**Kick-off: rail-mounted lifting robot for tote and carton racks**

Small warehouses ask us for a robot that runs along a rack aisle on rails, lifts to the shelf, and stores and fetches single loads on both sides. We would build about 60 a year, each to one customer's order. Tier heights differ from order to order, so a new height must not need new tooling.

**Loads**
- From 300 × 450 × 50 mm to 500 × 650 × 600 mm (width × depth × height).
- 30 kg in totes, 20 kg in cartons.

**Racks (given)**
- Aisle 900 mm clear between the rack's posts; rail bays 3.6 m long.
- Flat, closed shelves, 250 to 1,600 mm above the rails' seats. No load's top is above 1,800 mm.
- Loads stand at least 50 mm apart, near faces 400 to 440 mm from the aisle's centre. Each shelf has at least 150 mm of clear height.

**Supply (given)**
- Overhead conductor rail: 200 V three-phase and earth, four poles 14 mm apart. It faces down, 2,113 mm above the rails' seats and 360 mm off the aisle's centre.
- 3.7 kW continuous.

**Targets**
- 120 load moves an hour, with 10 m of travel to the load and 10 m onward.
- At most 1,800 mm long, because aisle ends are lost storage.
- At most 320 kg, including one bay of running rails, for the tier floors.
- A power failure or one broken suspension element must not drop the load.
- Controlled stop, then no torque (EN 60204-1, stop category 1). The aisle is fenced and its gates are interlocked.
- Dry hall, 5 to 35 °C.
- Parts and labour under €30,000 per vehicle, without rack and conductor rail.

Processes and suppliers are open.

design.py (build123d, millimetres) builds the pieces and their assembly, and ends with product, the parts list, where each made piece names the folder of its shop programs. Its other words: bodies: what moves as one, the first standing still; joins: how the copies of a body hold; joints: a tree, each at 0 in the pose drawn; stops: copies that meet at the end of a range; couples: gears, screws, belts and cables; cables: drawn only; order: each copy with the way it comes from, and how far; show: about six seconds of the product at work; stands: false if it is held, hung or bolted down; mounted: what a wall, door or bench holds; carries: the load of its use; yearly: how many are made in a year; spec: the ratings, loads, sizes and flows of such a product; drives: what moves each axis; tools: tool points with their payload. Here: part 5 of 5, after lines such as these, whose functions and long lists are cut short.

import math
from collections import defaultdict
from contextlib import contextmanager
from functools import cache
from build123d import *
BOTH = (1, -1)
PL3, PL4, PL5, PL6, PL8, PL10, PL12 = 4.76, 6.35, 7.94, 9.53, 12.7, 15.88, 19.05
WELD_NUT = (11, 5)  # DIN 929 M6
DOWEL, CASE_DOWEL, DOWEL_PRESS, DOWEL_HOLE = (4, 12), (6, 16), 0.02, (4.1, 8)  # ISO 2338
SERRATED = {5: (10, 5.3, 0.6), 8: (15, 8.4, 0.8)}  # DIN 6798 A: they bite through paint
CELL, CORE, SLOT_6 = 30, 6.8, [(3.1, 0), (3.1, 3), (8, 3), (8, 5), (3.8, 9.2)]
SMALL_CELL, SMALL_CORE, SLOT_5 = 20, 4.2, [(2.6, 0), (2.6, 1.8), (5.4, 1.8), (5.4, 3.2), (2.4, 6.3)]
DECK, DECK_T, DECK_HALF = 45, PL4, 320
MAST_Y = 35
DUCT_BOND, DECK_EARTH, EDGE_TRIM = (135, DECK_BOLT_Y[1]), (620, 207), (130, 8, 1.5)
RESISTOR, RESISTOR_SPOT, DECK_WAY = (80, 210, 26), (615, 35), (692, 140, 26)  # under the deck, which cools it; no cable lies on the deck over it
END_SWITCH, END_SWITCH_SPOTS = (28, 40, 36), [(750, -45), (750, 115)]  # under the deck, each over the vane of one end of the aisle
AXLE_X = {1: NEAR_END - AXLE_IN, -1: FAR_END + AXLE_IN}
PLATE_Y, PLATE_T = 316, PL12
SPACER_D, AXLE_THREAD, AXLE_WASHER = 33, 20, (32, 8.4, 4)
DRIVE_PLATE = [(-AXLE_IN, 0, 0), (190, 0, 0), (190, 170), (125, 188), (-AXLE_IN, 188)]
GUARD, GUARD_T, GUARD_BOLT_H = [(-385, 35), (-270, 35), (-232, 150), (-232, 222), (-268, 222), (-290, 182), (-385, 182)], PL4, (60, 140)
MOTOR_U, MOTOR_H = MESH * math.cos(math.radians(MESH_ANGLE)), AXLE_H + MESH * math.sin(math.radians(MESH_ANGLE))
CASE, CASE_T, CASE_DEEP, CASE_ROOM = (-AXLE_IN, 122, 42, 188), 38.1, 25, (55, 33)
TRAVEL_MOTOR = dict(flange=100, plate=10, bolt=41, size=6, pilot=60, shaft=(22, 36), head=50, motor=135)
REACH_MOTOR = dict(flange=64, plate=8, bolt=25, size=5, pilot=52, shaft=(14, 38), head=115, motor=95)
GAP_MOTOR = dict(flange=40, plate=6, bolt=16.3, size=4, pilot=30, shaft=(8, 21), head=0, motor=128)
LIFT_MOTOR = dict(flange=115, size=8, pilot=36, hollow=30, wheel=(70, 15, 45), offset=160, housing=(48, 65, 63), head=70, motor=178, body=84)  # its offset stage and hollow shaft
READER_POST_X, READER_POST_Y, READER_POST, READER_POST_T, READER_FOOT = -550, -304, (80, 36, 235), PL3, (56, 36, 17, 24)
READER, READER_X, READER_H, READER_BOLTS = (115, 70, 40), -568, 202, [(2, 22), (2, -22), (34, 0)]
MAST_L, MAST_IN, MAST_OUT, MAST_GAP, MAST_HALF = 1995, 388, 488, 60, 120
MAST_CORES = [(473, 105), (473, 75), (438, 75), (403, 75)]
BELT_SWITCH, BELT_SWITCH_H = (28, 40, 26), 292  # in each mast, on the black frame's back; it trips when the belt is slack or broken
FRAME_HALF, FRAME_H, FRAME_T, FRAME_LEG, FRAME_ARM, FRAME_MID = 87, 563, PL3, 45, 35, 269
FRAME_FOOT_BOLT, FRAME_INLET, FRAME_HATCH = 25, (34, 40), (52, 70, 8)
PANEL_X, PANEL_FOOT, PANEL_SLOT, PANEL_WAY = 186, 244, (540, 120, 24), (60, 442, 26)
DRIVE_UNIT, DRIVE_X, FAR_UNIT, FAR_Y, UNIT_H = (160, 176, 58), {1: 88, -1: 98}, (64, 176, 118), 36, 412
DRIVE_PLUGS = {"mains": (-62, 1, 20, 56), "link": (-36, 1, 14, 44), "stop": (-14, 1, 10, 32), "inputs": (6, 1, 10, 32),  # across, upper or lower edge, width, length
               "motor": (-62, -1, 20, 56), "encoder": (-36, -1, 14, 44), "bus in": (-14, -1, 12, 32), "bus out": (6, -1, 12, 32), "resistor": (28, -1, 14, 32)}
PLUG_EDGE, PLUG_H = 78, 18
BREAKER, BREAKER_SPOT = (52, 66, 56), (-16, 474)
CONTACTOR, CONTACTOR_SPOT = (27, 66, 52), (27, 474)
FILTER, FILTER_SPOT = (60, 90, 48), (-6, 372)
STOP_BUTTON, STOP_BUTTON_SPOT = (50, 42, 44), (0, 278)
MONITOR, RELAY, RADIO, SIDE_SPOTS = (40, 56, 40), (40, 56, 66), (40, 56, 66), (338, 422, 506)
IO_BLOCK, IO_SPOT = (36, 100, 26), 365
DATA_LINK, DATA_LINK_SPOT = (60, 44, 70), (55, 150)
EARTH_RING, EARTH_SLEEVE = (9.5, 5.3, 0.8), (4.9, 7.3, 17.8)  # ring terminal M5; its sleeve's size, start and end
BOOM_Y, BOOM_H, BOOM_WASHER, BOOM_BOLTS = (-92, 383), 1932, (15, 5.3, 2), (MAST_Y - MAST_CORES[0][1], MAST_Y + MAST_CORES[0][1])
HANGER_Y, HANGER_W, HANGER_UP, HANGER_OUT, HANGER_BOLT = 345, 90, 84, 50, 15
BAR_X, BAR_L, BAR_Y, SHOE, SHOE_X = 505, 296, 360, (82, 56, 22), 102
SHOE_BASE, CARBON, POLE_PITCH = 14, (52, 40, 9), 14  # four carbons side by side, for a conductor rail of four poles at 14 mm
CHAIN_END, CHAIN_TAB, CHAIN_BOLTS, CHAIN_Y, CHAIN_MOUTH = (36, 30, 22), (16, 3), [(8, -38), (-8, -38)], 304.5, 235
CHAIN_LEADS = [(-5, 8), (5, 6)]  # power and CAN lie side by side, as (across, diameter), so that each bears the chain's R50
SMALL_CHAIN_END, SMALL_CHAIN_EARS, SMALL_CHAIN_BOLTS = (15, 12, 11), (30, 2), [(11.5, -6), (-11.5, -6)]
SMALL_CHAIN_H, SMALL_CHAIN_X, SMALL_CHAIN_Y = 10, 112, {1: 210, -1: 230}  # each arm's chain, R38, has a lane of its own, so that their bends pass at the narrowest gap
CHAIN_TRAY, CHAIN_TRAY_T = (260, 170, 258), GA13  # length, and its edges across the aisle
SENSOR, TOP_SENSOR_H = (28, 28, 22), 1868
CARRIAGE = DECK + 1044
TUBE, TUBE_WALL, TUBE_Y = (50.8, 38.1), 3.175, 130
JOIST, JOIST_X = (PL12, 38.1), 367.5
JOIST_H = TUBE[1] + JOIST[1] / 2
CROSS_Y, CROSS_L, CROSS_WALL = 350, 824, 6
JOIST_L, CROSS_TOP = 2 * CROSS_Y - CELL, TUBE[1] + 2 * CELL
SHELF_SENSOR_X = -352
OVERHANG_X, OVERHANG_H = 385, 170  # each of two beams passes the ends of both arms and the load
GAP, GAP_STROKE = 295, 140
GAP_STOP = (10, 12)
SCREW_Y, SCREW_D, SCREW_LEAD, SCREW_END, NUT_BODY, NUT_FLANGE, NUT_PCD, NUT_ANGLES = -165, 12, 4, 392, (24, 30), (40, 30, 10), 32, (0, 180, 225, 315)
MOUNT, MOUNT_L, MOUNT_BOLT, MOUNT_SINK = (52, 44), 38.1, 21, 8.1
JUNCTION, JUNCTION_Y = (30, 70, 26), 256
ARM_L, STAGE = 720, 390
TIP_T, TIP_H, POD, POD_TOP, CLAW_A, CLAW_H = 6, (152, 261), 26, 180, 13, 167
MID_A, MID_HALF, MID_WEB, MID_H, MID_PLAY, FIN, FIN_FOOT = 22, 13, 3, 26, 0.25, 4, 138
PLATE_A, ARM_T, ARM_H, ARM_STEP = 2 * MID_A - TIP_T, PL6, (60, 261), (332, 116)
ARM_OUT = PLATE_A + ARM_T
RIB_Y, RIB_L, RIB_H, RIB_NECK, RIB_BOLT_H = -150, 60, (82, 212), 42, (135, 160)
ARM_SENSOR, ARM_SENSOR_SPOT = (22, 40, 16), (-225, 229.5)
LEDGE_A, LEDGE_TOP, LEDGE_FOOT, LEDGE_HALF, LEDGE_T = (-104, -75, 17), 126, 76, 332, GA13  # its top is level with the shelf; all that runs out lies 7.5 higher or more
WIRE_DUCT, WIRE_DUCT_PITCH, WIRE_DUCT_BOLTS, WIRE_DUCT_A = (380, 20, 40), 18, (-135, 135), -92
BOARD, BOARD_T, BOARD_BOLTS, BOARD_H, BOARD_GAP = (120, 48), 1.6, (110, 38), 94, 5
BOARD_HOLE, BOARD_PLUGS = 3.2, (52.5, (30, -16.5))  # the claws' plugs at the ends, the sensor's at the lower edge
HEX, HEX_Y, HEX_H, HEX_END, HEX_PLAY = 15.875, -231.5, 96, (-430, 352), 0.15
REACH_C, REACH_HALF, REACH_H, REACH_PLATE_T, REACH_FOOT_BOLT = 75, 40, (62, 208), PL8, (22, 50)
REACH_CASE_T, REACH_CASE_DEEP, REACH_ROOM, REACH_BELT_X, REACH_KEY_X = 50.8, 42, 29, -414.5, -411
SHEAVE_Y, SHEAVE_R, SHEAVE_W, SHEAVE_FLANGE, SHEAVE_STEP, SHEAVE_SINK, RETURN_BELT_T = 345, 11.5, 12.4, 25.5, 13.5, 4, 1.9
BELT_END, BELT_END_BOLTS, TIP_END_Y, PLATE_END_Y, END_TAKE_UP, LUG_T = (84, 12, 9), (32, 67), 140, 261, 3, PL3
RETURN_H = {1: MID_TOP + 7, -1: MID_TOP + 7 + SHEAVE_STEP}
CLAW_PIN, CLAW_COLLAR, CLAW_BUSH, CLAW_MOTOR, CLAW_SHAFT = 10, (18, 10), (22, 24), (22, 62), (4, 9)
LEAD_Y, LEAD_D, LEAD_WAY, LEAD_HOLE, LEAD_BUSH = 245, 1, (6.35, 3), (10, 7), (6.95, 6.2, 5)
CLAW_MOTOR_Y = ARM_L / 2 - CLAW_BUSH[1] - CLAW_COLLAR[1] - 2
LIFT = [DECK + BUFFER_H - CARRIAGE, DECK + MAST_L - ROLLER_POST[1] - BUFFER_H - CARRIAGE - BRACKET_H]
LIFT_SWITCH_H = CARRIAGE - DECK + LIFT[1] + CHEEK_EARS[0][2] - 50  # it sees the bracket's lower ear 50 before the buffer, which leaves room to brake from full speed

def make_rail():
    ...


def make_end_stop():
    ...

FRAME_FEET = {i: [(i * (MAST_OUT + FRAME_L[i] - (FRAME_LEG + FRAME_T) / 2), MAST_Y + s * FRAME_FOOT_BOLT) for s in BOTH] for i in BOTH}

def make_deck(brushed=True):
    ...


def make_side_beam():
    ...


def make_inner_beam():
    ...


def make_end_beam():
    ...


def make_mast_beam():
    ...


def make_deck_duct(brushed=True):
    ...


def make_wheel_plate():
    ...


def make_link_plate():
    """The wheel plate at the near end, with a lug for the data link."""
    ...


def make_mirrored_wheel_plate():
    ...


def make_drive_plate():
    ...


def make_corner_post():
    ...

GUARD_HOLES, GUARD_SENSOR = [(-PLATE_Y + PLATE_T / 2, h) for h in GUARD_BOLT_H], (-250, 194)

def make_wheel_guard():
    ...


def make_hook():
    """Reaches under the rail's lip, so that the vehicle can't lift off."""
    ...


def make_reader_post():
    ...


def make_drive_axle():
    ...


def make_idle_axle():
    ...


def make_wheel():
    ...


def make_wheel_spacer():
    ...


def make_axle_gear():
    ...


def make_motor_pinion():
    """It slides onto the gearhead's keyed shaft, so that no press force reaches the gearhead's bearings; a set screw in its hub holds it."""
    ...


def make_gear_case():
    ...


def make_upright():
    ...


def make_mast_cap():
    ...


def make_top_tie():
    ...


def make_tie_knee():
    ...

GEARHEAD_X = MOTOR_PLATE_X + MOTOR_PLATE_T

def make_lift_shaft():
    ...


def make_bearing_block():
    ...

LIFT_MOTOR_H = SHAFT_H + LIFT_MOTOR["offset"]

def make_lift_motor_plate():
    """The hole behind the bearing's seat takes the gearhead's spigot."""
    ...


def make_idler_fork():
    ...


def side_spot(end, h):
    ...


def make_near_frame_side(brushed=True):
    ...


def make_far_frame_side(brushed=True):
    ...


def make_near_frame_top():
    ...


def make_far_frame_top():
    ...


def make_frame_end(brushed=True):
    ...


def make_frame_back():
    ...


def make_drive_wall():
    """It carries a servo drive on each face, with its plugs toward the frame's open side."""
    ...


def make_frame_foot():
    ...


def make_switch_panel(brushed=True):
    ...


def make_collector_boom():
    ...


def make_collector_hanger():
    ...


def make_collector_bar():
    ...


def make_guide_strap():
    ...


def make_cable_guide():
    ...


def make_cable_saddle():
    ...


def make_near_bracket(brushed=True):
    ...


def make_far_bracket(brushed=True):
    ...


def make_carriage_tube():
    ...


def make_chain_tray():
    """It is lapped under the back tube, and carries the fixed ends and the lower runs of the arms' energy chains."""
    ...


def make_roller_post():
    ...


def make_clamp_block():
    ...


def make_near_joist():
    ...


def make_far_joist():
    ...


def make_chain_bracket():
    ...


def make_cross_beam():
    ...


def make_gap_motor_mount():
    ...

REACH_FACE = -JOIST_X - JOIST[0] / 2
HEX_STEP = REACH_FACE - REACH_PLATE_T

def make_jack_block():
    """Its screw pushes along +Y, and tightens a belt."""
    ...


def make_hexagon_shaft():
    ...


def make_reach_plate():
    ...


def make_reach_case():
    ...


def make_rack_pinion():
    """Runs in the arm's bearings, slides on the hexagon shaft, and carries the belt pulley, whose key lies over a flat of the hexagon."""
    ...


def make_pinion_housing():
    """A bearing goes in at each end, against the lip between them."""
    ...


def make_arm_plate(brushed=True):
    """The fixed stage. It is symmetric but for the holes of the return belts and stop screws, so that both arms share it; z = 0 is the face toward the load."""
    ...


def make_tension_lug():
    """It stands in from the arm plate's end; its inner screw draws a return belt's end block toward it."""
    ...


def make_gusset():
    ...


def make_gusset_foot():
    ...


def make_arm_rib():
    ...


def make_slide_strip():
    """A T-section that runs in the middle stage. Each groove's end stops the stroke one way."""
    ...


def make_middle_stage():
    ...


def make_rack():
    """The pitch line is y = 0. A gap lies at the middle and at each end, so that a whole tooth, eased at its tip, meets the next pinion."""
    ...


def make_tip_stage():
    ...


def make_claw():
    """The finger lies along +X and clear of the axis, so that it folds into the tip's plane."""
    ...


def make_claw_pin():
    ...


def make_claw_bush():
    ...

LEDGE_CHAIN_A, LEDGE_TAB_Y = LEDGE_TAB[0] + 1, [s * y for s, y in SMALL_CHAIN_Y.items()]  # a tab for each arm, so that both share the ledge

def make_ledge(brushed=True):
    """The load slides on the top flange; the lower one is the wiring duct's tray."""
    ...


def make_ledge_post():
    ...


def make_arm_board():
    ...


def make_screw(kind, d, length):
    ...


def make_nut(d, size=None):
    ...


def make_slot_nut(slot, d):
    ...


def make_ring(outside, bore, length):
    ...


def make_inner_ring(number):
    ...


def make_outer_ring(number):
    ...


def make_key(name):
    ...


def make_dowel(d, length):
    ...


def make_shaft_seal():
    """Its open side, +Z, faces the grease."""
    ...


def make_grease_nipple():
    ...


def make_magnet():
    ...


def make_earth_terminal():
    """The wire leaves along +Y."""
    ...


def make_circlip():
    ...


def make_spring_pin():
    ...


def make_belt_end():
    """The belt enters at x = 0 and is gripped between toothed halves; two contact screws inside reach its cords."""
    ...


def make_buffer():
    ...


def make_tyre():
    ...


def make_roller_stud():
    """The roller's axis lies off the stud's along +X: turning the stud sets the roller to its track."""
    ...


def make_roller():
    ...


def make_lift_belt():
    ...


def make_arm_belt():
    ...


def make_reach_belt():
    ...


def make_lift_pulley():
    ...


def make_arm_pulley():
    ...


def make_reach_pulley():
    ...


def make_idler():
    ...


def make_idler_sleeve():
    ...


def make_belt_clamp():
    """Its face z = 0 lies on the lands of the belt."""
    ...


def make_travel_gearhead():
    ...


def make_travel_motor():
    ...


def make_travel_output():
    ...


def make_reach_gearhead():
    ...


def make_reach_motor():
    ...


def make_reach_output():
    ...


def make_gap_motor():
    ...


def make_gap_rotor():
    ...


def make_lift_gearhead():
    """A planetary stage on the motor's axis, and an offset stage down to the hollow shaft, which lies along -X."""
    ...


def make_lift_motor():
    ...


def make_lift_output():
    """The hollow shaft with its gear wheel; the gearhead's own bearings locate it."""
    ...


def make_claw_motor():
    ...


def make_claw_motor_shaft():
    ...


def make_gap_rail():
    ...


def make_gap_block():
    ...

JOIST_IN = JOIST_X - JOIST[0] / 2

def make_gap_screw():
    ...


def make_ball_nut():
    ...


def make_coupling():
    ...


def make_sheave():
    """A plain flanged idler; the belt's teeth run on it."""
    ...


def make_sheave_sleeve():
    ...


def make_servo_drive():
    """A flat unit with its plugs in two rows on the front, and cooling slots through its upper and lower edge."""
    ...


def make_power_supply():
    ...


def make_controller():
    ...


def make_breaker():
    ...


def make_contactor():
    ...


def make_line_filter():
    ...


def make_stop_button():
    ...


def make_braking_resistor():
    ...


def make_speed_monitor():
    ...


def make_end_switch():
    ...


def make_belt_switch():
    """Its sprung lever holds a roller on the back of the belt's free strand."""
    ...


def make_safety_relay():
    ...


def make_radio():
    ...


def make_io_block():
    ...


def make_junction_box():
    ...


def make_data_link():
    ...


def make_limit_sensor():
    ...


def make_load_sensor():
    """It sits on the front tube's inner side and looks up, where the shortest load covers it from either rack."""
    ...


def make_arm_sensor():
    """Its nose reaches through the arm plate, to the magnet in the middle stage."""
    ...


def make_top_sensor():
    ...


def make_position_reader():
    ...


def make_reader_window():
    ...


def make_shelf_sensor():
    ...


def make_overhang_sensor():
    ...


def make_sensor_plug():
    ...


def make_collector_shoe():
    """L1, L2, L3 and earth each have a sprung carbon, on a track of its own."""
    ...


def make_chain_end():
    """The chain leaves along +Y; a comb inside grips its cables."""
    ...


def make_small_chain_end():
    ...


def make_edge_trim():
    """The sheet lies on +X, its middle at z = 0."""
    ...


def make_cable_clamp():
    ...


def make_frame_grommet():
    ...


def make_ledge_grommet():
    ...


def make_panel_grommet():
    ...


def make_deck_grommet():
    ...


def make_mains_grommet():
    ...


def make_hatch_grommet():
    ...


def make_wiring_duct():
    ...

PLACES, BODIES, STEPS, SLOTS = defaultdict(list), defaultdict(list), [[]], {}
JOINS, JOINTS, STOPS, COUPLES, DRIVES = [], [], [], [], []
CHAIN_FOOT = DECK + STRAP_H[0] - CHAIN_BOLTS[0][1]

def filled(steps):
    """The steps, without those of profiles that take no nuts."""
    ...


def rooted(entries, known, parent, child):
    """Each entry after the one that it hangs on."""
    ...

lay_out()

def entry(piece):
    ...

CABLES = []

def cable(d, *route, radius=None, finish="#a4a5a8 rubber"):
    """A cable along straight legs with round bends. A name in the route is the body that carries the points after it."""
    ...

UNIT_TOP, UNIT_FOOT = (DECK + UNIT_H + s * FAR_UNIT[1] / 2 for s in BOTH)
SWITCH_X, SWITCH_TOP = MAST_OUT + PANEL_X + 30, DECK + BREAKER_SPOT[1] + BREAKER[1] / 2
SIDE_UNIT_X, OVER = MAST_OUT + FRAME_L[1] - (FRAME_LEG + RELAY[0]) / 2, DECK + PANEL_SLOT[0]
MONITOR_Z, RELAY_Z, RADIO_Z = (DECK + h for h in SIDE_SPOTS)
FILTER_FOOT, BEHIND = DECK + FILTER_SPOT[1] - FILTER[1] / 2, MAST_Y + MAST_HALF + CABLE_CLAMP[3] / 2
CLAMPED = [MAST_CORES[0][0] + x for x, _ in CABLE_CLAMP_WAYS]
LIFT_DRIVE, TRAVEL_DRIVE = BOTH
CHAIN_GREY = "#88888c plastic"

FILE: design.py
def plug(drive, name, z=None):
    """Where a cable leaves a servo drive's plug, or the point at a height above or below it."""
    u, edge, _, _ = DRIVE_PLUGS[name]
    return (MAST_OUT + DRIVE_X[drive] - drive * u, MAST_Y + drive * (FRAME_T / 2 + DRIVE_UNIT[2] + PLUG_H / 2 + 1), z or DECK + UNIT_H + edge * PLUG_EDGE)


def earth(start, way, *route):
    """From the terminal under an earth screw."""
    x, y, z = Vector(*start) + (0, way * EARTH_SLEEVE[2], EARTH_SLEEVE[0] / 2)
    cable(3.5, "chassis", (x, y, z), (x, route[0][1], z), *route, finish="#7fa030 rubber")


def wire_collector():
    """From the shoes, down behind the mast and through the frame's hatch."""
    z, x, side = DECK + BOOM_H + HANGER_UP + CELL + SHOE_BASE / 2, BAR_X - SHOE_X, BAR_Y + SHOE[1] / 2
    under, hatch, y = DECK + BOOM_H - SMALL_CELL / 2 - 7, MAST_OUT + FRAME_HATCH[0], MAST_Y + BREAKER_SPOT[0]
    cable(11, "chassis", (x + SHOE[0] / 2, BAR_Y, z), (BAR_X + SHOE_X - SHOE[0] / 2, BAR_Y, z), finish="#303032 rubber")
    cable(11, "chassis", (x, side, z), (x, side + 36, z), (x, side + 36, under), (498, side - 60, under), (498, BEHIND, under), (CLAMPED[0], BEHIND, under - 120),
          (CLAMPED[0], BEHIND, 790), (hatch, BEHIND - 15, 730), (hatch - 10, y, 670), (hatch - 10, y, OVER), (SWITCH_X, y, OVER), (SWITCH_X, y, SWITCH_TOP), radius=33)
    x, z = MAST_OUT + SENSOR[2] / 2, DECK + TOP_SENSOR_H
    cable(4, "chassis", (x, MAST_Y + MAST_CORES[0][1] + SENSOR[0] / 2, z), (x, BEHIND + 14, z), (CLAMPED[1], BEHIND + 14, z - 30), (CLAMPED[1], BEHIND, z - 90), (CLAMPED[1], BEHIND, 750),
          (hatch - 22, BEHIND - 3, 700), (hatch + 10, y - 10, 650), (hatch + 10, y - 10, OVER + 8), plug(TRAVEL_DRIVE, "inputs", OVER + 8), plug(TRAVEL_DRIVE, "inputs"))


def wire_near_frame():
    for y in (MAST_Y + BREAKER_SPOT[0], MAST_Y + CONTACTOR_SPOT[0] - 8):  # breaker, filter, contactor
        cable(8, "chassis", (SWITCH_X, y, SWITCH_TOP - BREAKER[1]), (SWITCH_X, y, DECK + FILTER_SPOT[1] + FILTER[1] / 2))
    y = MAST_Y + CONTACTOR_SPOT[0]
    cable(9, "chassis", (SWITCH_X, y, SWITCH_TOP), (SWITCH_X, y, OVER), plug(LIFT_DRIVE, "mains", OVER), plug(LIFT_DRIVE, "mains"))
    for d, first, second, z in ((9, "link", "mains", OVER - 17), (4, "stop", "stop", OVER - 9), (6, "bus in", "bus out", UNIT_FOOT - 36)):  # from drive to drive
        cable(d, "chassis", plug(LIFT_DRIVE, first), plug(LIFT_DRIVE, first, z), plug(TRAVEL_DRIVE, second, z), plug(TRAVEL_DRIVE, second))
    travel = (AXLE_X[1] - MOTOR_U, CASE_T + PLATE_T - PLATE_Y + TRAVEL_MOTOR["head"] + 0.66 * TRAVEL_MOTOR["motor"], DECK + MOTOR_H + 0.62 * TRAVEL_MOTOR["flange"])
    lift = (GEARHEAD_X + LIFT_MOTOR["housing"][2] + LIFT_MOTOR["head"] + LIFT_MOTOR["motor"] / 2, MAST_Y + 18, DECK + LIFT_MOTOR_H + LIFT_MOTOR["body"] / 2 + 7)
    for d, name, s in zip((9, 6), ("motor", "encoder"), BOTH):  # power and brake; encoder
        x, y = travel[0] - 6 * s, travel[1] - 6 * s
        cable(d, "chassis", plug(TRAVEL_DRIVE, name), plug(TRAVEL_DRIVE, name, 295), (x, y, 295), (x, y, travel[2]))
        x, low = lift[0] - 9 * s, plug(LIFT_DRIVE, name, lift[2] + 5 * (s - 1))
        cable(d, "chassis", plug(LIFT_DRIVE, name), low, (x, low[1] - 5 * s - 5, low[2]), (x, *lift[1:]))
    x, y, _ = plug(LIFT_DRIVE, "stop")
    cable(4, "chassis", (SIDE_UNIT_X, 140, RELAY_Z - 8), (x, 140, RELAY_Z - 8), (x, y, RELAY_Z), (x, y, DECK + UNIT_H + PLUG_EDGE - DRIVE_PLUGS["stop"][3]))
    way, z, button = MAST_Y + PANEL_WAY[0], DECK + PANEL_WAY[1], DECK + STOP_BUTTON_SPOT[1]
    for s in BOTH:  # the stop button's two channels
        x, h = 694 + 2 * s, z - 3 + 2 * s
        cable(3.5, "chassis", (x, MAST_Y + STOP_BUTTON[0] / 2, button + 8 * s), (x, way, button + 8 * s), (x, way, h), (664, way, h), (664, 150, h), (SIDE_UNIT_X, 150, h))
    cable(3.5, "chassis", (SIDE_UNIT_X, 138, z + 4), (664, 138, z + 4), (664, way, z + 4), (700, way, z + 4), (700, MAST_Y + CONTACTOR_SPOT[0] + CONTACTOR[0] / 2, z + 4))
    cable(4, "chassis", (SIDE_UNIT_X + 20, 150, MONITOR_Z + MONITOR[1] / 2), (SIDE_UNIT_X + 20, 150, RELAY_Z - RELAY[1] / 2))
    cable(6, "chassis", plug(LIFT_DRIVE, "bus out"), plug(LIFT_DRIVE, "bus out", 300), (640, 150, 300), (640, 150, MONITOR_Z), (SIDE_UNIT_X, 150, MONITOR_Z))
    (x, y, _), under = DECK_WAY, DECK - DECK_T - RESISTOR[2] + 5
    cable(7, "chassis", plug(LIFT_DRIVE, "resistor"), plug(LIFT_DRIVE, "resistor", 100), (x - 3, y - 4, 100), (x - 3, y - 4, under), (RESISTOR_SPOT[0] + RESISTOR[0] / 2, y - 10, under), radius=21)
    for k, (u, v) in enumerate(END_SWITCH_SPOTS):
        up = (x + 4, y + 4 * k - 1)
        cable(4, "chassis", (u - END_SWITCH[0] / 2, v, under), (u - 30, v, under), (*up, under), (*up, MONITOR_Z - MONITOR[1] / 2))
    y = MAST_Y + 75
    earth((FRAME_FEET[1][0][0], MAST_Y, DECK + PL6), 1, (FRAME_FEET[1][0][0], y, FILTER_FOOT - 16), (SWITCH_X, MAST_Y + 18, FILTER_FOOT - 16), (SWITCH_X, MAST_Y + 18, FILTER_FOOT))
    earth((*DECK_EARTH, DECK), -1, (DECK_EARTH[0], DECK_EARTH[1] - 32, 130), (668, y, 180), (SWITCH_X + 10, y, 240), (SWITCH_X + 10, y, FILTER_FOOT - 16), (SWITCH_X + 10, MAST_Y + 18, FILTER_FOOT - 16), (SWITCH_X + 10, MAST_Y + 18, FILTER_FOOT))


def wire_deck():
    """What runs through the duct on the deck, each cable in a lane of its own. The deck is hot over the braking resistor:
    the cables come down beside that patch, or lie round the frame's outer end."""
    z, link_x, link_z = DECK + 4, AXLE_X[1] - DATA_LINK_SPOT[0], DECK + DATA_LINK_SPOT[1]
    sensor = (AXLE_X[1] - DRIVE_PLATE[1][0] - GUARD_T - SENSOR[2] / 2, GUARD_SENSOR[0] + SENSOR[0] / 2, DECK + GUARD_SENSOR[1])
    io = (-MAST_OUT - side_spot(-1, 0)[0], MAST_Y + FRAME_HALF + 15, DECK + IO_SPOT)
    runs = [(8, [(SWITCH_X, 4, FILTER_FOOT), (SWITCH_X, 4, FILTER_FOOT - 20), (SWITCH_X, -32, 318), (SWITCH_X, -32, 268), (562, -32, 268)], (-510, -15)),  # 200 V for the power supply
            (6, [plug(TRAVEL_DRIVE, "bus in"), plug(TRAVEL_DRIVE, "bus in", 282)], (-522, 55)),  # EtherCAT
            (6, [(SIDE_UNIT_X, 165, RELAY_Z - 18), (660, 165, RELAY_Z - 18), (660, 190, z), (745, 190, z)], (-534, 15)),  # 24 V
            (5, [(SIDE_UNIT_X, 175, RADIO_Z), (650, 175, RADIO_Z), (650, 200, z), (755, 200, z)], (-546, 70)),
            (5, [(link_x, PLATE_Y - PLATE_T - DATA_LINK[2] - 7, link_z), (link_x, 200, link_z), (link_x, 210, z), (765, 210, z)], (-558, 85))]
    for k, (d, start, (x, y)) in enumerate(runs):
        lane, (x0, _, z0) = -170 - 10 * k, start[-1]
        above = [(x0, lane, z0)] * (z0 > z)
        cable(d, "chassis", *start, *above, (x0, lane, z), (x, lane, z), (x, y, z), (x, y, UNIT_FOOT))
    cable(4, "chassis", sensor, (sensor[0], -220, sensor[2]), (sensor[0], -220, z), (-575, -220, z), (-575, io[1], z), (*io[:2], z), (*io[:2], io[2] - IO_BLOCK[1] / 2))
    earth((FRAME_FEET[-1][0][0], MAST_Y, DECK + PL6), -1, (FRAME_FEET[-1][0][0], -15, UNIT_FOOT - 30), (-596, -15, UNIT_FOOT - 30), (-596, -15, UNIT_FOOT))
    x, h = READER_X - 34, DECK + READER_H
    cable(5, "chassis", (x, READER_POST_Y, h), (x, -275, h), (x, -275, z + 6), (x, 95, z + 6), (x, 95, UNIT_FOOT))
    x = -MAST_OUT - FRAME_T - FAR_UNIT[2] - 12
    cable(4, "chassis", (io[0] + IO_BLOCK[0] / 2, io[1], io[2] + 30), (x + 10, io[1], io[2] + 30), (x + 10, MAST_Y + FAR_Y + FAR_UNIT[0] / 2, io[2] + 30))
    cable(6, "chassis", (-580, 0, UNIT_TOP), (-580, 0, UNIT_TOP + 25), (-580, 70, UNIT_TOP + 25), (-580, 70, UNIT_TOP))
    x = -CLAMPED[1]  # the lift's upper end switch
    cable(4, "chassis", (x, BEHIND, DECK + LIFT_SWITCH_H - END_SWITCH[1] / 2), (x, BEHIND, 720), (*io[:2], 640), (*io[:2], io[2] + IO_BLOCK[1] / 2))


def wire_belt_switches():
    """Each lead passes under its frame's back: the near one to the speed monitor, the far one to the input block."""
    x, z, y = MAST_OUT - BELT_SWITCH[2] / 2, DECK + FRAME_MID - 8, MAST_Y + FRAME_HALF + 15
    down = lambda end: [(end * x, MAST_Y, DECK + BELT_SWITCH_H - BELT_SWITCH[0] / 2), (end * x, MAST_Y, z)]
    cable(4, "chassis", *down(1), (530, MAST_Y, z), (530, y, z), (660, y, z), (660, y, MONITOR_Z - 12), (SIDE_UNIT_X, y, MONITOR_Z - 12))
    io = -MAST_OUT - side_spot(-1, 0)[0] + 10
    cable(4, "chassis", *down(-1), (-504, MAST_Y, z), (-504, y, z), (io, y, z), (io, y, DECK + IO_SPOT - IO_BLOCK[1] / 2))


def wire_lift_chain():
    """The chain stands on its fixed end against the guide. It is long enough for its bend to stay above both ends over the whole stroke."""
    fixed, moving, mouth, (_, length, t) = -MAST_OUT + CHAIN_END[2] / 2, -JOIST_IN - CHAIN_END[2] / 2, CARRIAGE + CHAIN_MOUTH, CHAIN_END
    r, rise = (moving - fixed) / 2, -MAST_OUT - FRAME_INLET[0]
    top = CHAIN_FOOT + 10 - LIFT[0] / 2 + r
    cable(t, "chassis", (fixed, CHAIN_Y, CHAIN_FOOT), (fixed, CHAIN_Y, CHAIN_FOOT + 8), "carriage", (fixed, CHAIN_Y, top), (moving, CHAIN_Y, top), (moving, CHAIN_Y, mouth), radius=r, finish=CHAIN_GREY)
    x, y = -JOIST_X - JOIST[0] / 2 - JUNCTION[2] / 2, JUNCTION_Y + 23
    for u, d in CHAIN_LEADS:
        lane = CHAIN_Y + u
        cable(d, "chassis", (rise + u, MAST_Y + 8, UNIT_TOP), (rise + u, MAST_Y + 8, 680), (rise + u, lane, 900), (fixed, lane, 1000), (fixed, lane, CHAIN_FOOT - length))
        cable(d, "carriage", (moving, lane, mouth - length), (moving, lane, mouth - 75), (x, y + u, CARRIAGE + 105), (x, y + u, CARRIAGE + JOIST_H + JUNCTION[0] / 2))


def wire_carriage():
    x, top, foot = -JOIST_X - JOIST[0] / 2 - JUNCTION[2] / 2, CARRIAGE + JOIST_H + JUNCTION[0] / 2, CARRIAGE + JOIST_H - JUNCTION[0] / 2
    behind, high, reach = -JOIST_X + 5, CARRIAGE + RIB_H[1] + 8, CARRIAGE + HEX_H + REACH_C + REACH_MOTOR["flange"] / 2 + 4
    socket = HEX_STEP - REACH_CASE_T - REACH_MOTOR["head"] - 0.55 * REACH_MOTOR["motor"]
    cable(6, "carriage", (x, JUNCTION_Y + 6, top), (x, JUNCTION_Y + 6, high), (behind, 215, high), (behind, HEX_Y, high), (socket + 130, HEX_Y, high), (socket + 90, HEX_Y, reach), (socket, HEX_Y, reach))
    socket = REACH_FACE - MOUNT_L - 0.66 * GAP_MOTOR["motor"]
    cable(5, "carriage", (x, JUNCTION_Y - 4, top), (x, JUNCTION_Y - 4, high - 8), (behind + 7, 205, high), (behind + 7, SCREW_Y, high), (socket, SCREW_Y, high), (socket, SCREW_Y, CARRIAGE + JOIST_H + 0.62 * GAP_MOTOR["flange"]))
    plug_y, plug_z, low, inside = CROSS_Y + CELL / 2 + 10, CARRIAGE + CROSS_TOP - CELL / 2 - 54, CARRIAGE + 8, CARRIAGE + TUBE[1] + 4
    cable(4, "carriage", (SHELF_SENSOR_X, plug_y, plug_z), (SHELF_SENSOR_X, plug_y, low), (SHELF_SENSOR_X, JUNCTION_Y + 28, low), (x, JUNCTION_Y + 28, low), (x, JUNCTION_Y + 28, foot))
    cable(4, "carriage", (SHELF_SENSOR_X, -plug_y, plug_z), (SHELF_SENSOR_X, -plug_y, low), (SHELF_SENSOR_X, -190, low), (SHELF_SENSOR_X, -135, inside), (SHELF_SENSOR_X, 198, inside), (SHELF_SENSOR_X, JUNCTION_Y - 14, low), (x, JUNCTION_Y - 14, low), (x, JUNCTION_Y - 14, foot))
    for j in BOTH:  # each overhang sensor shares a shelf sensor's plug and cable
        cable(4, "carriage", (j * OVERHANG_X, j * plug_y, plug_z + 44), (j * OVERHANG_X, j * plug_y, plug_z + 16), (SHELF_SENSOR_X + 7 * j, j * plug_y, plug_z + 16))
    along, beside, y = MAST_Y - TUBE_Y + TUBE[0] / 2 + 3, SHELF_SENSOR_X - 5, JUNCTION_Y - 26  # the load sensor's lead runs along the front tube and the far joist
    cable(4, "carriage", (-SENSOR[1] / 2, along + 8, low + 2), (-80, along, low + 2), (beside + 80, along, inside), (beside, along, inside), (beside, 198, inside), (beside, y - 10, low + 10), (beside - 10, y, low), (x, y, low), (x, y, foot))
    end, z, lane = SMALL_CHAIN_X + SMALL_CHAIN_END[1], CARRIAGE + SMALL_CHAIN_END[2] / 2, CHAIN_TRAY[2] - 6
    near, far = JUNCTION_Y + 16, JUNCTION_Y + 4  # to the fixed ends of the arms' chains
    cable(5, "carriage", (x, near, foot), (x, near, z), (x + 70, near, z), (-end - 40, lane, z), (end + 20, lane, z), (end + 20, SMALL_CHAIN_Y[1], z), (end, SMALL_CHAIN_Y[1], z))
    wire_arm(1, z)
    cable(5, "carriage", (x, far, foot), (x, far, z), (x + 70, far, z), (-end - 40, SMALL_CHAIN_Y[-1], z), (-end, SMALL_CHAIN_Y[-1], z))
    wire_arm(-1, z)


def wire_arm(side, lower):
    which = "near" if side > 0 else "far"
    body, mid, tip = f"{which} arm", f"{which} middle", f"{which} tip"
    here = lambda a, y, h: (side * (GAP + a), y, CARRIAGE + h)
    board, y, h = PLATE_A - BOARD_GAP - BOARD_T, SMALL_CHAIN_Y[side], LEDGE_FOOT + LEDGE_T + SMALL_CHAIN_END[2] / 2
    r = (CARRIAGE + h - lower) / 2
    bend = side * (SMALL_CHAIN_X - 12 - r)
    cable(SMALL_CHAIN_H, "carriage", (side * SMALL_CHAIN_X, y, lower), (side * (SMALL_CHAIN_X - 6), y, lower), body, (bend, y, lower), (bend, y, CARRIAGE + h), here(LEDGE_CHAIN_A, y, h), radius=r, finish=CHAIN_GREY)
    cable(5, body, here(LEDGE_CHAIN_A + SMALL_CHAIN_END[1], y, h), here(WIRE_DUCT_A + 5, y, h), here(WIRE_DUCT_A - 5, 0, BOARD_H), here(board, 0, BOARD_H), radius=15)
    out, (y, h), socket = ARM_OUT + 7, ARM_SENSOR_SPOT, -side * BOARD_PLUGS[1][0]
    cable(3, body, here(out, y + ARM_SENSOR[1] / 2, h), here(out, socket, h), here(out, socket, ARM_H[0] - 12), here(board - 2, socket, ARM_H[0] - 12), here(board - 2, socket, BOARD_H + BOARD_PLUGS[1][1] - 6))
    for s in BOTH:  # the return belts, and the fixed leads at their ends
        h, y, a, b = RETURN_H[s * side], -s * LEAD_Y, PLATE_A - LEAD_WAY[1] / 2, TIP_T + LEAD_WAY[1] / 2
        cable(RETURN_BELT_T, body, here(MID_A + SHEAVE_R, -s * (PLATE_END_Y + 3), h), mid, *[here(MID_A + k * SHEAVE_R, s * (SHEAVE_Y + SHEAVE_R), h) for k in BOTH],
              tip, here(MID_A - SHEAVE_R, -s * (TIP_END_Y + 3), h), radius=SHEAVE_R, finish="#303032 rubber")
        for pole, colour in zip(BOTH, ("#7a2020 rubber", "black rubber")):
            off = pole * LEAD_D / 2
            cable(LEAD_D, body, here(board - 2, -s * (BOARD[0] / 2 - 4), BOARD_H + pole), here(board - 2, -s * 75, BOARD_H + pole), here(a, -s * 110, HEX_H + 30 + off), here(a, y + off, HEX_H + 30 + off),
                  here(a, y + off, h + off), here(a, -s * PLATE_END_Y, h + off), finish=colour)
            cable(LEAD_D, tip, here(b, -s * (TIP_END_Y + BELT_END[0]), h + off), here(b, y + off, h + off), here(b, y + off, CLAW_H + 2 * pole), here(CLAW_A, -s * (CLAW_MOTOR_Y - CLAW_MOTOR[1]), CLAW_H + 2 * pole), finish=colour)


wire_collector()
wire_near_frame()
wire_deck()
wire_belt_switches()
wire_lift_chain()
wire_carriage()


if __name__ == "__main__":
    assembly = Compound(children=[
        *[place * make_rail() for place in PLACES["Rail"]],  # Rail
        *[place * make_deck() for place in PLACES["Deck"]],  # Deck
        *[place * make_dowel(*DOWEL) for place in PLACES["Dowel"]],  # Dowel
        *[place * make_deck_grommet() for place in PLACES["Deck grommet"]],  # Deck grommet
        *[place * make_earth_terminal() for place in PLACES["Earth terminal"]],  # Earth terminal
        *[place * make_braking_resistor() for place in PLACES["Braking resistor"]],  # Braking resistor
        *[place * make_end_switch() for place in PLACES["End switch"]],  # End switch
        *[place * make_side_beam() for place in PLACES["Side beam"]],  # Side beam
        *[place * make_inner_beam() for place in PLACES["Inner beam"]],  # Inner beam
        *[place * make_end_beam() for place in PLACES["End beam"]],  # End beam
        *[place * make_mast_beam() for place in PLACES["Mast beam"]],  # Mast beam
        *[place * make_deck_duct() for place in PLACES["Deck duct"]],  # Deck duct
        *[place * make_edge_trim() for place in PLACES["Edge trim"]],  # Edge trim
        *[place * make_ring(*SERRATED[5]) for place in PLACES["Serrated washer M5"]],  # Serrated washer M5
        *[place * make_upright() for place in PLACES["Upright"]],  # Upright
        *[place * make_ring(*SERRATED[8]) for place in PLACES["Serrated washer M8"]],  # Serrated washer M8

        *[place * make_buffer() for place in PLACES["Buffer"]],  # Buffer
        *[place * make_lift_shaft() for place in PLACES["Lift shaft"]],  # Lift shaft
        *[place * make_bearing_block() for place in PLACES["Bearing block"]],  # Bearing block
        *[place * make_key("Key") for place in PLACES["Key"]],  # Key
        *[place * make_lift_pulley() for place in PLACES["Lift pulley"]],  # Lift pulley
        *[place * make_lift_motor_plate() for place in PLACES["Lift motor plate"]],  # Lift motor plate
        *[place * make_key("Long key") for place in PLACES["Long key"]],  # Long key
        *[place * make_lift_gearhead() for place in PLACES["Lift gearhead"]],  # Lift gearhead
        *[place * make_lift_motor() for place in PLACES["Lift motor"]],  # Lift motor
        *[place * make_lift_output() for place in PLACES["Lift output"]],  # Lift output
        *[place * make_near_frame_side() for place in PLACES["Near frame side"]],  # Near frame side
        *[place * make_frame_back() for place in PLACES["Frame back"]],  # Frame back
        *[place * make_frame_end() for place in PLACES["Frame end"]],  # Frame end
        *[place * make_frame_foot() for place in PLACES["Frame foot"]],  # Frame foot
        *[place * make_switch_panel() for place in PLACES["Switch panel"]],  # Switch panel
        *[place * make_drive_wall() for place in PLACES["Drive wall"]],  # Drive wall
        *[place * make_near_frame_top() for place in PLACES["Near frame top"]],  # Near frame top
        *[place * make_belt_switch() for place in PLACES["Belt switch"]],  # Belt switch
        *[place * make_servo_drive() for place in PLACES["Servo drive"]],  # Servo drive
        *[place * make_hatch_grommet() for place in PLACES["Hatch grommet"]],  # Hatch grommet
        *[place * make_mains_grommet() for place in PLACES["Mains grommet"]],  # Mains grommet
        *[place * make_panel_grommet() for place in PLACES["Panel grommet"]],  # Panel grommet
        *[place * make_breaker() for place in PLACES["Breaker"]],  # Breaker
        *[place * make_contactor() for place in PLACES["Contactor"]],  # Contactor
        *[place * make_line_filter() for place in PLACES["Line filter"]],  # Line filter
        *[place * make_stop_button() for place in PLACES["Stop button"]],  # Stop button
        *[place * make_speed_monitor() for place in PLACES["Speed monitor"]],  # Speed monitor
        *[place * make_safety_relay() for place in PLACES["Safety relay"]],  # Safety relay
        *[place * make_radio() for place in PLACES["Radio"]],  # Radio
        *[place * make_far_frame_side() for place in PLACES["Far frame side"]],  # Far frame side
        *[place * make_far_frame_top() for place in PLACES["Far frame top"]],  # Far frame top
        *[place * make_power_supply() for place in PLACES["Power supply"]],  # Power supply
        *[place * make_controller() for place in PLACES["Controller"]],  # Controller
        *[place * make_io_block() for place in PLACES["IO block"]],  # IO block
        *[place * make_frame_grommet() for place in PLACES["Frame grommet"]],  # Frame grommet
        *[place * make_hook() for place in PLACES["Hook"]],  # Hook
        *[place * make_roller() for place in PLACES["Roller"]],  # Roller
        *[place * make_roller_stud() for place in PLACES["Roller stud"]],  # Roller stud
        *[place * make_drive_axle() for place in PLACES["Drive axle"]],  # Drive axle
        *[place * make_gear_case() for place in PLACES["Gear case"]],  # Gear case
        *[place * make_dowel(*CASE_DOWEL) for place in PLACES["Case dowel"]],  # Case dowel
        *[place * make_shaft_seal() for place in PLACES["Shaft seal"]],  # Shaft seal
        *[place * make_grease_nipple() for place in PLACES["Grease nipple"]],  # Grease nipple
        *[place * make_travel_gearhead() for place in PLACES["Travel gearhead"]],  # Travel gearhead
        *[place * make_travel_motor() for place in PLACES["Travel motor"]],  # Travel motor
        *[place * make_travel_output() for place in PLACES["Travel output"]],  # Travel output
        *[place * make_motor_pinion() for place in PLACES["Motor pinion"]],  # Motor pinion
        *[place * make_key("Hub key") for place in PLACES["Hub key"]],  # Hub key
        *[place * make_axle_gear() for place in PLACES["Axle gear"]],  # Axle gear
        *[place * make_link_plate() for place in PLACES["Link plate"]],  # Link plate
        *[place * make_data_link() for place in PLACES["Data link"]],  # Data link
        *[place * make_drive_plate() for place in PLACES["Drive plate"]],  # Drive plate
        *[place * make_wheel_spacer() for place in PLACES["Wheel spacer"]],  # Wheel spacer
        *[place * make_key("Wheel key") for place in PLACES["Wheel key"]],  # Wheel key
        *[place * make_wheel() for place in PLACES["Wheel"]],  # Wheel
        *[place * make_tyre() for place in PLACES["Tyre"]],  # Tyre
        *[place * make_ring(*AXLE_WASHER) for place in PLACES["Axle washer"]],  # Axle washer
        *[place * make_corner_post() for place in PLACES["Corner post"]],  # Corner post
        *[place * make_idle_axle() for place in PLACES["Idle axle"]],  # Idle axle
        *[place * make_mirrored_wheel_plate() for place in PLACES["Mirrored wheel plate"]],  # Mirrored wheel plate
        *[place * make_wheel_plate() for place in PLACES["Wheel plate"]],  # Wheel plate
        *[place * make_wheel_guard() for place in PLACES["Wheel guard"]],  # Wheel guard
        *[place * make_limit_sensor() for place in PLACES["Limit sensor"]],  # Limit sensor
        *[place * make_reader_post() for place in PLACES["Reader post"]],  # Reader post
        *[place * make_position_reader() for place in PLACES["Position reader"]],  # Position reader
        *[place * make_reader_window() for place in PLACES["Reader window"]],  # Reader window
        *[place * make_carriage_tube() for place in PLACES["Carriage tube"]],  # Carriage tube
        *[place * make_nut(6, WELD_NUT) for place in PLACES["Weld nut"]],  # Weld nut
        *[place * make_near_bracket() for place in PLACES["Near bracket"]],  # Near bracket
        *[place * make_far_bracket() for place in PLACES["Far bracket"]],  # Far bracket
        *[place * make_chain_tray() for place in PLACES["Chain tray"]],  # Chain tray
        *[place * make_small_chain_end() for place in PLACES["Small chain end"]],  # Small chain end
        *[place * make_load_sensor() for place in PLACES["Load sensor"]],  # Load sensor
        *[place * make_gap_screw() for place in PLACES["Gap screw"]],  # Gap screw
        *[place * make_ball_nut() for place in PLACES["Ball nut"]],  # Ball nut
        *[place * make_near_joist() for place in PLACES["Near joist"]],  # Near joist
        *[place * make_far_joist() for place in PLACES["Far joist"]],  # Far joist
        *[place * make_coupling() for place in PLACES["Coupling"]],  # Coupling
        *[place * make_gap_motor_mount() for place in PLACES["Gap motor mount"]],  # Gap motor mount
        *[place * make_gap_motor() for place in PLACES["Gap motor"]],  # Gap motor
        *[place * make_gap_rotor() for place in PLACES["Gap rotor"]],  # Gap rotor
        *[place * make_junction_box() for place in PLACES["Junction box"]],  # Junction box
        *[place * make_chain_bracket() for place in PLACES["Chain bracket"]],  # Chain bracket
        *[place * make_chain_end() for place in PLACES["Chain end"]],  # Chain end
        *[place * make_cross_beam() for place in PLACES["Cross beam"]],  # Cross beam
        *[place * make_gap_rail() for place in PLACES["Gap rail"]],  # Gap rail
        *[place * make_gap_block() for place in PLACES["Gap block"]],  # Gap block
        *[place * make_ring(GAP_STOP[0], 4.2, GAP_STOP[1]) for place in PLACES["Gap stop"]],  # Gap stop
        *[place * make_shelf_sensor() for place in PLACES["Shelf sensor"]],  # Shelf sensor
        *[place * make_sensor_plug() for place in PLACES["Sensor plug"]],  # Sensor plug
        *[place * make_overhang_sensor() for place in PLACES["Overhang sensor"]],  # Overhang sensor
        *[place * make_roller_post() for place in PLACES["Roller post"]],  # Roller post
        *[place * make_clamp_block() for place in PLACES["Clamp block"]],  # Clamp block
        *[place * make_belt_clamp() for place in PLACES["Belt clamp"]],  # Belt clamp
        *[place * make_arm_plate() for place in PLACES["Arm plate"]],  # Arm plate
        *[place * make_gusset() for place in PLACES["Gusset"]],  # Gusset
        *[place * make_gusset_foot() for place in PLACES["Gusset foot"]],  # Gusset foot
        *[place * make_arm_rib() for place in PLACES["Arm rib"]],  # Arm rib
        *[place * make_slide_strip() for place in PLACES["Slide strip"]],  # Slide strip
        *[place * make_middle_stage() for place in PLACES["Middle stage"]],  # Middle stage
        *[place * make_magnet() for place in PLACES["Magnet"]],  # Magnet
        *[place * make_rack() for place in PLACES["Rack"]],  # Rack
        *[place * make_sheave_sleeve() for place in PLACES["Sheave sleeve"]],  # Sheave sleeve
        *[place * make_sheave() for place in PLACES["Sheave"]],  # Sheave
        *[place * make_ring(12, 4.2, SHEAVE_STEP) for place in PLACES["Sheave spacer"]],  # Sheave spacer
        *[place * make_tip_stage() for place in PLACES["Tip stage"]],  # Tip stage
        *[place * make_ring(*LEAD_BUSH) for place in PLACES["Lead bush"]],  # Lead bush
        *[place * make_claw_motor() for place in PLACES["Claw motor"]],  # Claw motor
        *[place * make_claw_motor_shaft() for place in PLACES["Claw motor shaft"]],  # Claw motor shaft
        *[place * make_claw_pin() for place in PLACES["Claw pin"]],  # Claw pin
        *[place * make_claw_bush() for place in PLACES["Claw bush"]],  # Claw bush
        *[place * make_claw() for place in PLACES["Claw"]],  # Claw
        *[place * make_spring_pin() for place in PLACES["Spring pin"]],  # Spring pin
        *[place * make_belt_end() for place in PLACES["Belt end"]],  # Belt end
        *[place * make_tension_lug() for place in PLACES["Tension lug"]],  # Tension lug
        *[place * make_pinion_housing() for place in PLACES["Pinion housing"]],  # Pinion housing
        *[place * make_rack_pinion() for place in PLACES["Rack pinion"]],  # Rack pinion
        *[place * make_circlip() for place in PLACES["Circlip"]],  # Circlip
        *[place * make_arm_belt() for place in PLACES["Arm belt"]],  # Arm belt
        *[place * make_arm_pulley() for place in PLACES["Arm pulley"]],  # Arm pulley
        *[place * make_jack_block() for place in PLACES["Jack block"]],  # Jack block
        *[place * make_ring(6, 3.2, BOARD_GAP) for place in PLACES["Board spacer"]],  # Board spacer
        *[place * make_arm_board() for place in PLACES["Arm board"]],  # Arm board
        *[place * make_ledge_post() for place in PLACES["Ledge post"]],  # Ledge post
        *[place * make_ledge() for place in PLACES["Ledge"]],  # Ledge
        *[place * make_ledge_grommet() for place in PLACES["Ledge grommet"]],  # Ledge grommet
        *[place * make_wiring_duct() for place in PLACES["Wiring duct"]],  # Wiring duct
        *[place * make_arm_sensor() for place in PLACES["Arm sensor"]],  # Arm sensor
        *[place * make_reach_plate() for place in PLACES["Reach plate"]],  # Reach plate
        *[place * make_hexagon_shaft() for place in PLACES["Hexagon shaft"]],  # Hexagon shaft
        *[place * make_key("Small key") for place in PLACES["Small key"]],  # Small key
        *[place * make_reach_pulley() for place in PLACES["Reach pulley"]],  # Reach pulley
        *[place * make_reach_belt() for place in PLACES["Reach belt"]],  # Reach belt
        *[place * make_reach_case() for place in PLACES["Reach case"]],  # Reach case
        *[place * make_reach_gearhead() for place in PLACES["Reach gearhead"]],  # Reach gearhead
        *[place * make_reach_motor() for place in PLACES["Reach motor"]],  # Reach motor
        *[place * make_reach_output() for place in PLACES["Reach output"]],  # Reach output
        *[place * make_top_tie() for place in PLACES["Top tie"]],  # Top tie
        *[place * make_tie_knee() for place in PLACES["Tie knee"]],  # Tie knee
        *[place * make_mast_cap() for place in PLACES["Mast cap"]],  # Mast cap
        *[place * make_idler_fork() for place in PLACES["Idler fork"]],  # Idler fork
        *[place * make_idler_sleeve() for place in PLACES["Idler sleeve"]],  # Idler sleeve
        *[place * make_idler() for place in PLACES["Idler"]],  # Idler
        *[place * make_lift_belt() for place in PLACES["Lift belt"]],  # Lift belt
        *[place * make_collector_boom() for place in PLACES["Collector boom"]],  # Collector boom
        *[place * make_ring(*BOOM_WASHER) for place in PLACES["Boom washer"]],  # Boom washer
        *[place * make_collector_hanger() for place in PLACES["Collector hanger"]],  # Collector hanger
        *[place * make_collector_bar() for place in PLACES["Collector bar"]],  # Collector bar
        *[place * make_collector_shoe() for place in PLACES["Collector shoe"]],  # Collector shoe
        *[place * make_top_sensor() for place in PLACES["Top sensor"]],  # Top sensor
        *[place * make_guide_strap() for place in PLACES["Guide strap"]],  # Guide strap
        *[place * make_cable_guide() for place in PLACES["Cable guide"]],  # Cable guide
        *[place * make_cable_clamp() for place in PLACES["Cable clamp"]],  # Cable clamp
        *[place * make_cable_saddle() for place in PLACES["Cable saddle"]],  # Cable saddle
        *[place * make_end_stop() for place in PLACES["End stop"]],  # End stop
        *[place * make_inner_ring(608) for place in PLACES["Bearing 608 inner ring"]],  # Bearing 608 inner ring
        *[place * make_outer_ring(608) for place in PLACES["Bearing 608 outer ring"]],  # Bearing 608 outer ring
        *[place * make_inner_ring(6002) for place in PLACES["Bearing 6002 inner ring"]],  # Bearing 6002 inner ring
        *[place * make_outer_ring(6002) for place in PLACES["Bearing 6002 outer ring"]],  # Bearing 6002 outer ring
        *[place * make_inner_ring(6004) for place in PLACES["Bearing 6004 inner ring"]],  # Bearing 6004 inner ring
        *[place * make_outer_ring(6004) for place in PLACES["Bearing 6004 outer ring"]],  # Bearing 6004 outer ring
        *[place * make_inner_ring(6205) for place in PLACES["Bearing 6205 inner ring"]],  # Bearing 6205 inner ring
        *[place * make_outer_ring(6205) for place in PLACES["Bearing 6205 outer ring"]],  # Bearing 6205 outer ring
        *[place * make_inner_ring(6805) for place in PLACES["Bearing 6805 inner ring"]],  # Bearing 6805 inner ring
        *[place * make_outer_ring(6805) for place in PLACES["Bearing 6805 outer ring"]],  # Bearing 6805 outer ring
        *[place * make_screw("Button", 3, 5) for place in PLACES["Button screw M3x5"]],  # Button screw M3x5
        *[place * make_screw("Button", 3, 12) for place in PLACES["Button screw M3x12"]],  # Button screw M3x12
        *[place * make_screw("Button", 4, 6) for place in PLACES["Button screw M4x6"]],  # Button screw M4x6
        *[place * make_screw("Button", 4, 8) for place in PLACES["Button screw M4x8"]],  # Button screw M4x8
        *[place * make_screw("Button", 4, 10) for place in PLACES["Button screw M4x10"]],  # Button screw M4x10
        *[place * make_screw("Button", 4, 12) for place in PLACES["Button screw M4x12"]],  # Button screw M4x12
        *[place * make_screw("Button", 4, 16) for place in PLACES["Button screw M4x16"]],  # Button screw M4x16
        *[place * make_screw("Button", 4, 20) for place in PLACES["Button screw M4x20"]],  # Button screw M4x20
        *[place * make_screw("Button", 4, 30) for place in PLACES["Button screw M4x30"]],  # Button screw M4x30
        *[place * make_screw("Button", 5, 8) for place in PLACES["Button screw M5x8"]],  # Button screw M5x8
        *[place * make_screw("Button", 5, 10) for place in PLACES["Button screw M5x10"]],  # Button screw M5x10
        *[place * make_screw("Button", 5, 12) for place in PLACES["Button screw M5x12"]],  # Button screw M5x12
        *[place * make_screw("Button", 5, 25) for place in PLACES["Button screw M5x25"]],  # Button screw M5x25
        *[place * make_screw("Button", 5, 30) for place in PLACES["Button screw M5x30"]],  # Button screw M5x30
        *[place * make_screw("Button", 6, 10) for place in PLACES["Button screw M6x10"]],  # Button screw M6x10
        *[place * make_screw("Button", 6, 12) for place in PLACES["Button screw M6x12"]],  # Button screw M6x12
        *[place * make_screw("Button", 6, 14) for place in PLACES["Button screw M6x14"]],  # Button screw M6x14
        *[place * make_screw("Button", 6, 16) for place in PLACES["Button screw M6x16"]],  # Button screw M6x16
        *[place * make_screw("Button", 6, 18) for place in PLACES["Button screw M6x18"]],  # Button screw M6x18
        *[place * make_screw("Button", 6, 20) for place in PLACES["Button screw M6x20"]],  # Button screw M6x20
        *[place * make_screw("Button", 6, 25) for place in PLACES["Button screw M6x25"]],  # Button screw M6x25
        *[place * make_screw("Button", 8, 20) for place in PLACES["Button screw M8x20"]],  # Button screw M8x20
        *[place * make_screw("Button", 8, 25) for place in PLACES["Button screw M8x25"]],  # Button screw M8x25
        *[place * make_screw("Button", 8, 50) for place in PLACES["Button screw M8x50"]],  # Button screw M8x50
        *[place * make_screw("Button", 8, 55) for place in PLACES["Button screw M8x55"]],  # Button screw M8x55
        *[place * make_screw("Cap", 3, 10) for place in PLACES["Cap screw M3x10"]],  # Cap screw M3x10
        *[place * make_screw("Cap", 4, 6) for place in PLACES["Cap screw M4x6"]],  # Cap screw M4x6
        *[place * make_screw("Cap", 4, 12) for place in PLACES["Cap screw M4x12"]],  # Cap screw M4x12
        *[place * make_screw("Cap", 4, 20) for place in PLACES["Cap screw M4x20"]],  # Cap screw M4x20
        *[place * make_screw("Cap", 4, 40) for place in PLACES["Cap screw M4x40"]],  # Cap screw M4x40
        *[place * make_screw("Cap", 5, 16) for place in PLACES["Cap screw M5x16"]],  # Cap screw M5x16
        *[place * make_screw("Cap", 5, 20) for place in PLACES["Cap screw M5x20"]],  # Cap screw M5x20
        *[place * make_screw("Cap", 6, 16) for place in PLACES["Cap screw M6x16"]],  # Cap screw M6x16
        *[place * make_screw("Cap", 6, 20) for place in PLACES["Cap screw M6x20"]],  # Cap screw M6x20
        *[place * make_screw("Cap", 6, 30) for place in PLACES["Cap screw M6x30"]],  # Cap screw M6x30
        *[place * make_screw("Cap", 6, 50) for place in PLACES["Cap screw M6x50"]],  # Cap screw M6x50
        *[place * make_screw("Cap", 6, 70) for place in PLACES["Cap screw M6x70"]],  # Cap screw M6x70
        *[place * make_screw("Cap", 8, 16) for place in PLACES["Cap screw M8x16"]],  # Cap screw M8x16
        *[place * make_screw("Cap", 8, 20) for place in PLACES["Cap screw M8x20"]],  # Cap screw M8x20
        *[place * make_screw("Cap", 8, 25) for place in PLACES["Cap screw M8x25"]],  # Cap screw M8x25
        *[place * make_screw("Cap", 8, 30) for place in PLACES["Cap screw M8x30"]],  # Cap screw M8x30
        *[place * make_screw("Cap", 10, 60) for place in PLACES["Cap screw M10x60"]],  # Cap screw M10x60
        *[place * make_screw("Set", 3, 6) for place in PLACES["Set screw M3x6"]],  # Set screw M3x6
        *[place * make_screw("Set", 4, 4) for place in PLACES["Set screw M4x4"]],  # Set screw M4x4
        *[place * make_screw("Set", 5, 6) for place in PLACES["Set screw M5x6"]],  # Set screw M5x6
        *[place * make_screw("Set", 5, 10) for place in PLACES["Set screw M5x10"]],  # Set screw M5x10
        *[place * make_screw("Set", 5, 20) for place in PLACES["Set screw M5x20"]],  # Set screw M5x20
        *[place * make_screw("Sunk", 4, 8) for place in PLACES["Sunk screw M4x8"]],  # Sunk screw M4x8
        *[place * make_screw("Sunk", 4, 12) for place in PLACES["Sunk screw M4x12"]],  # Sunk screw M4x12
        *[place * make_screw("Sunk", 5, 16) for place in PLACES["Sunk screw M5x16"]],  # Sunk screw M5x16
        *[place * make_nut(4) for place in PLACES["Nut M4"]],  # Nut M4
        *[place * make_nut(6) for place in PLACES["Nut M6"]],  # Nut M6
        *[place * make_nut(8) for place in PLACES["Nut M8"]],  # Nut M8
        *[place * make_nut(10) for place in PLACES["Nut M10"]],  # Nut M10
        *[place * make_slot_nut(5, 4) for place in PLACES["Slot 5 nut M4"]],  # Slot 5 nut M4
        *[place * make_slot_nut(6, 4) for place in PLACES["Slot 6 nut M4"]],  # Slot 6 nut M4
        *[place * make_slot_nut(6, 5) for place in PLACES["Slot 6 nut M5"]],  # Slot 6 nut M5
        *[place * make_slot_nut(6, 6) for place in PLACES["Slot 6 nut M6"]],  # Slot 6 nut M6
    ])

product = {
    "name": "Lifting shuttle",
    "yearly": 60,
    "pieces": {piece: entry(piece) for piece in PLACES},
    "bodies": dict(BODIES),
    "joins": JOINS,
    "joints": rooted(JOINTS, ["rails"], "on", "moves"),
    "stops": STOPS,
    "couples": rooted(COUPLES, [d["joint"] for d in DRIVES], "drive", "follows"),
    "drives": DRIVES,
    "cables": CABLES,
    "order": filled(STEPS[0]),
    "tools": [{"on": "Ledge-1", "at": [0, 0, CARRIAGE + LEDGE_TOP], "payload_kg": 30}],
    "carries": [{"on": ["Ledge-1", "Ledge-2"], "newtons": 300}],
    # It runs in a fenced rack, whose gates stop it; its belts and pinions have no guards of their own.
    "stands": False,
    "mounted": ["Rail-1", "Rail-2"],
    "show": [
        {"move": {"travel": 600, "lift": 400, "near back claw": -90, "far back claw": -90}, "seconds": 1.2},
        {"move": {"gap": 60}, "seconds": 0.4},
        {"move": {"reach": -STAGE}, "seconds": 0.8},
        {"move": {"near front claw": 90, "far front claw": 90}, "seconds": 0.3},
        {"move": {"reach": 0}, "seconds": 0.8},
        {"move": {"travel": -500, "lift": -480}, "seconds": 1.5},
        {"move": {"reach": STAGE}, "seconds": 0.8},
        {"move": {"reach": 0, "gap": 0, "near front claw": 0, "far front claw": 0}, "seconds": 0.8},
    ],
    "spec": {"grams": 290000, "volts": 200, "watts": 3700},
}
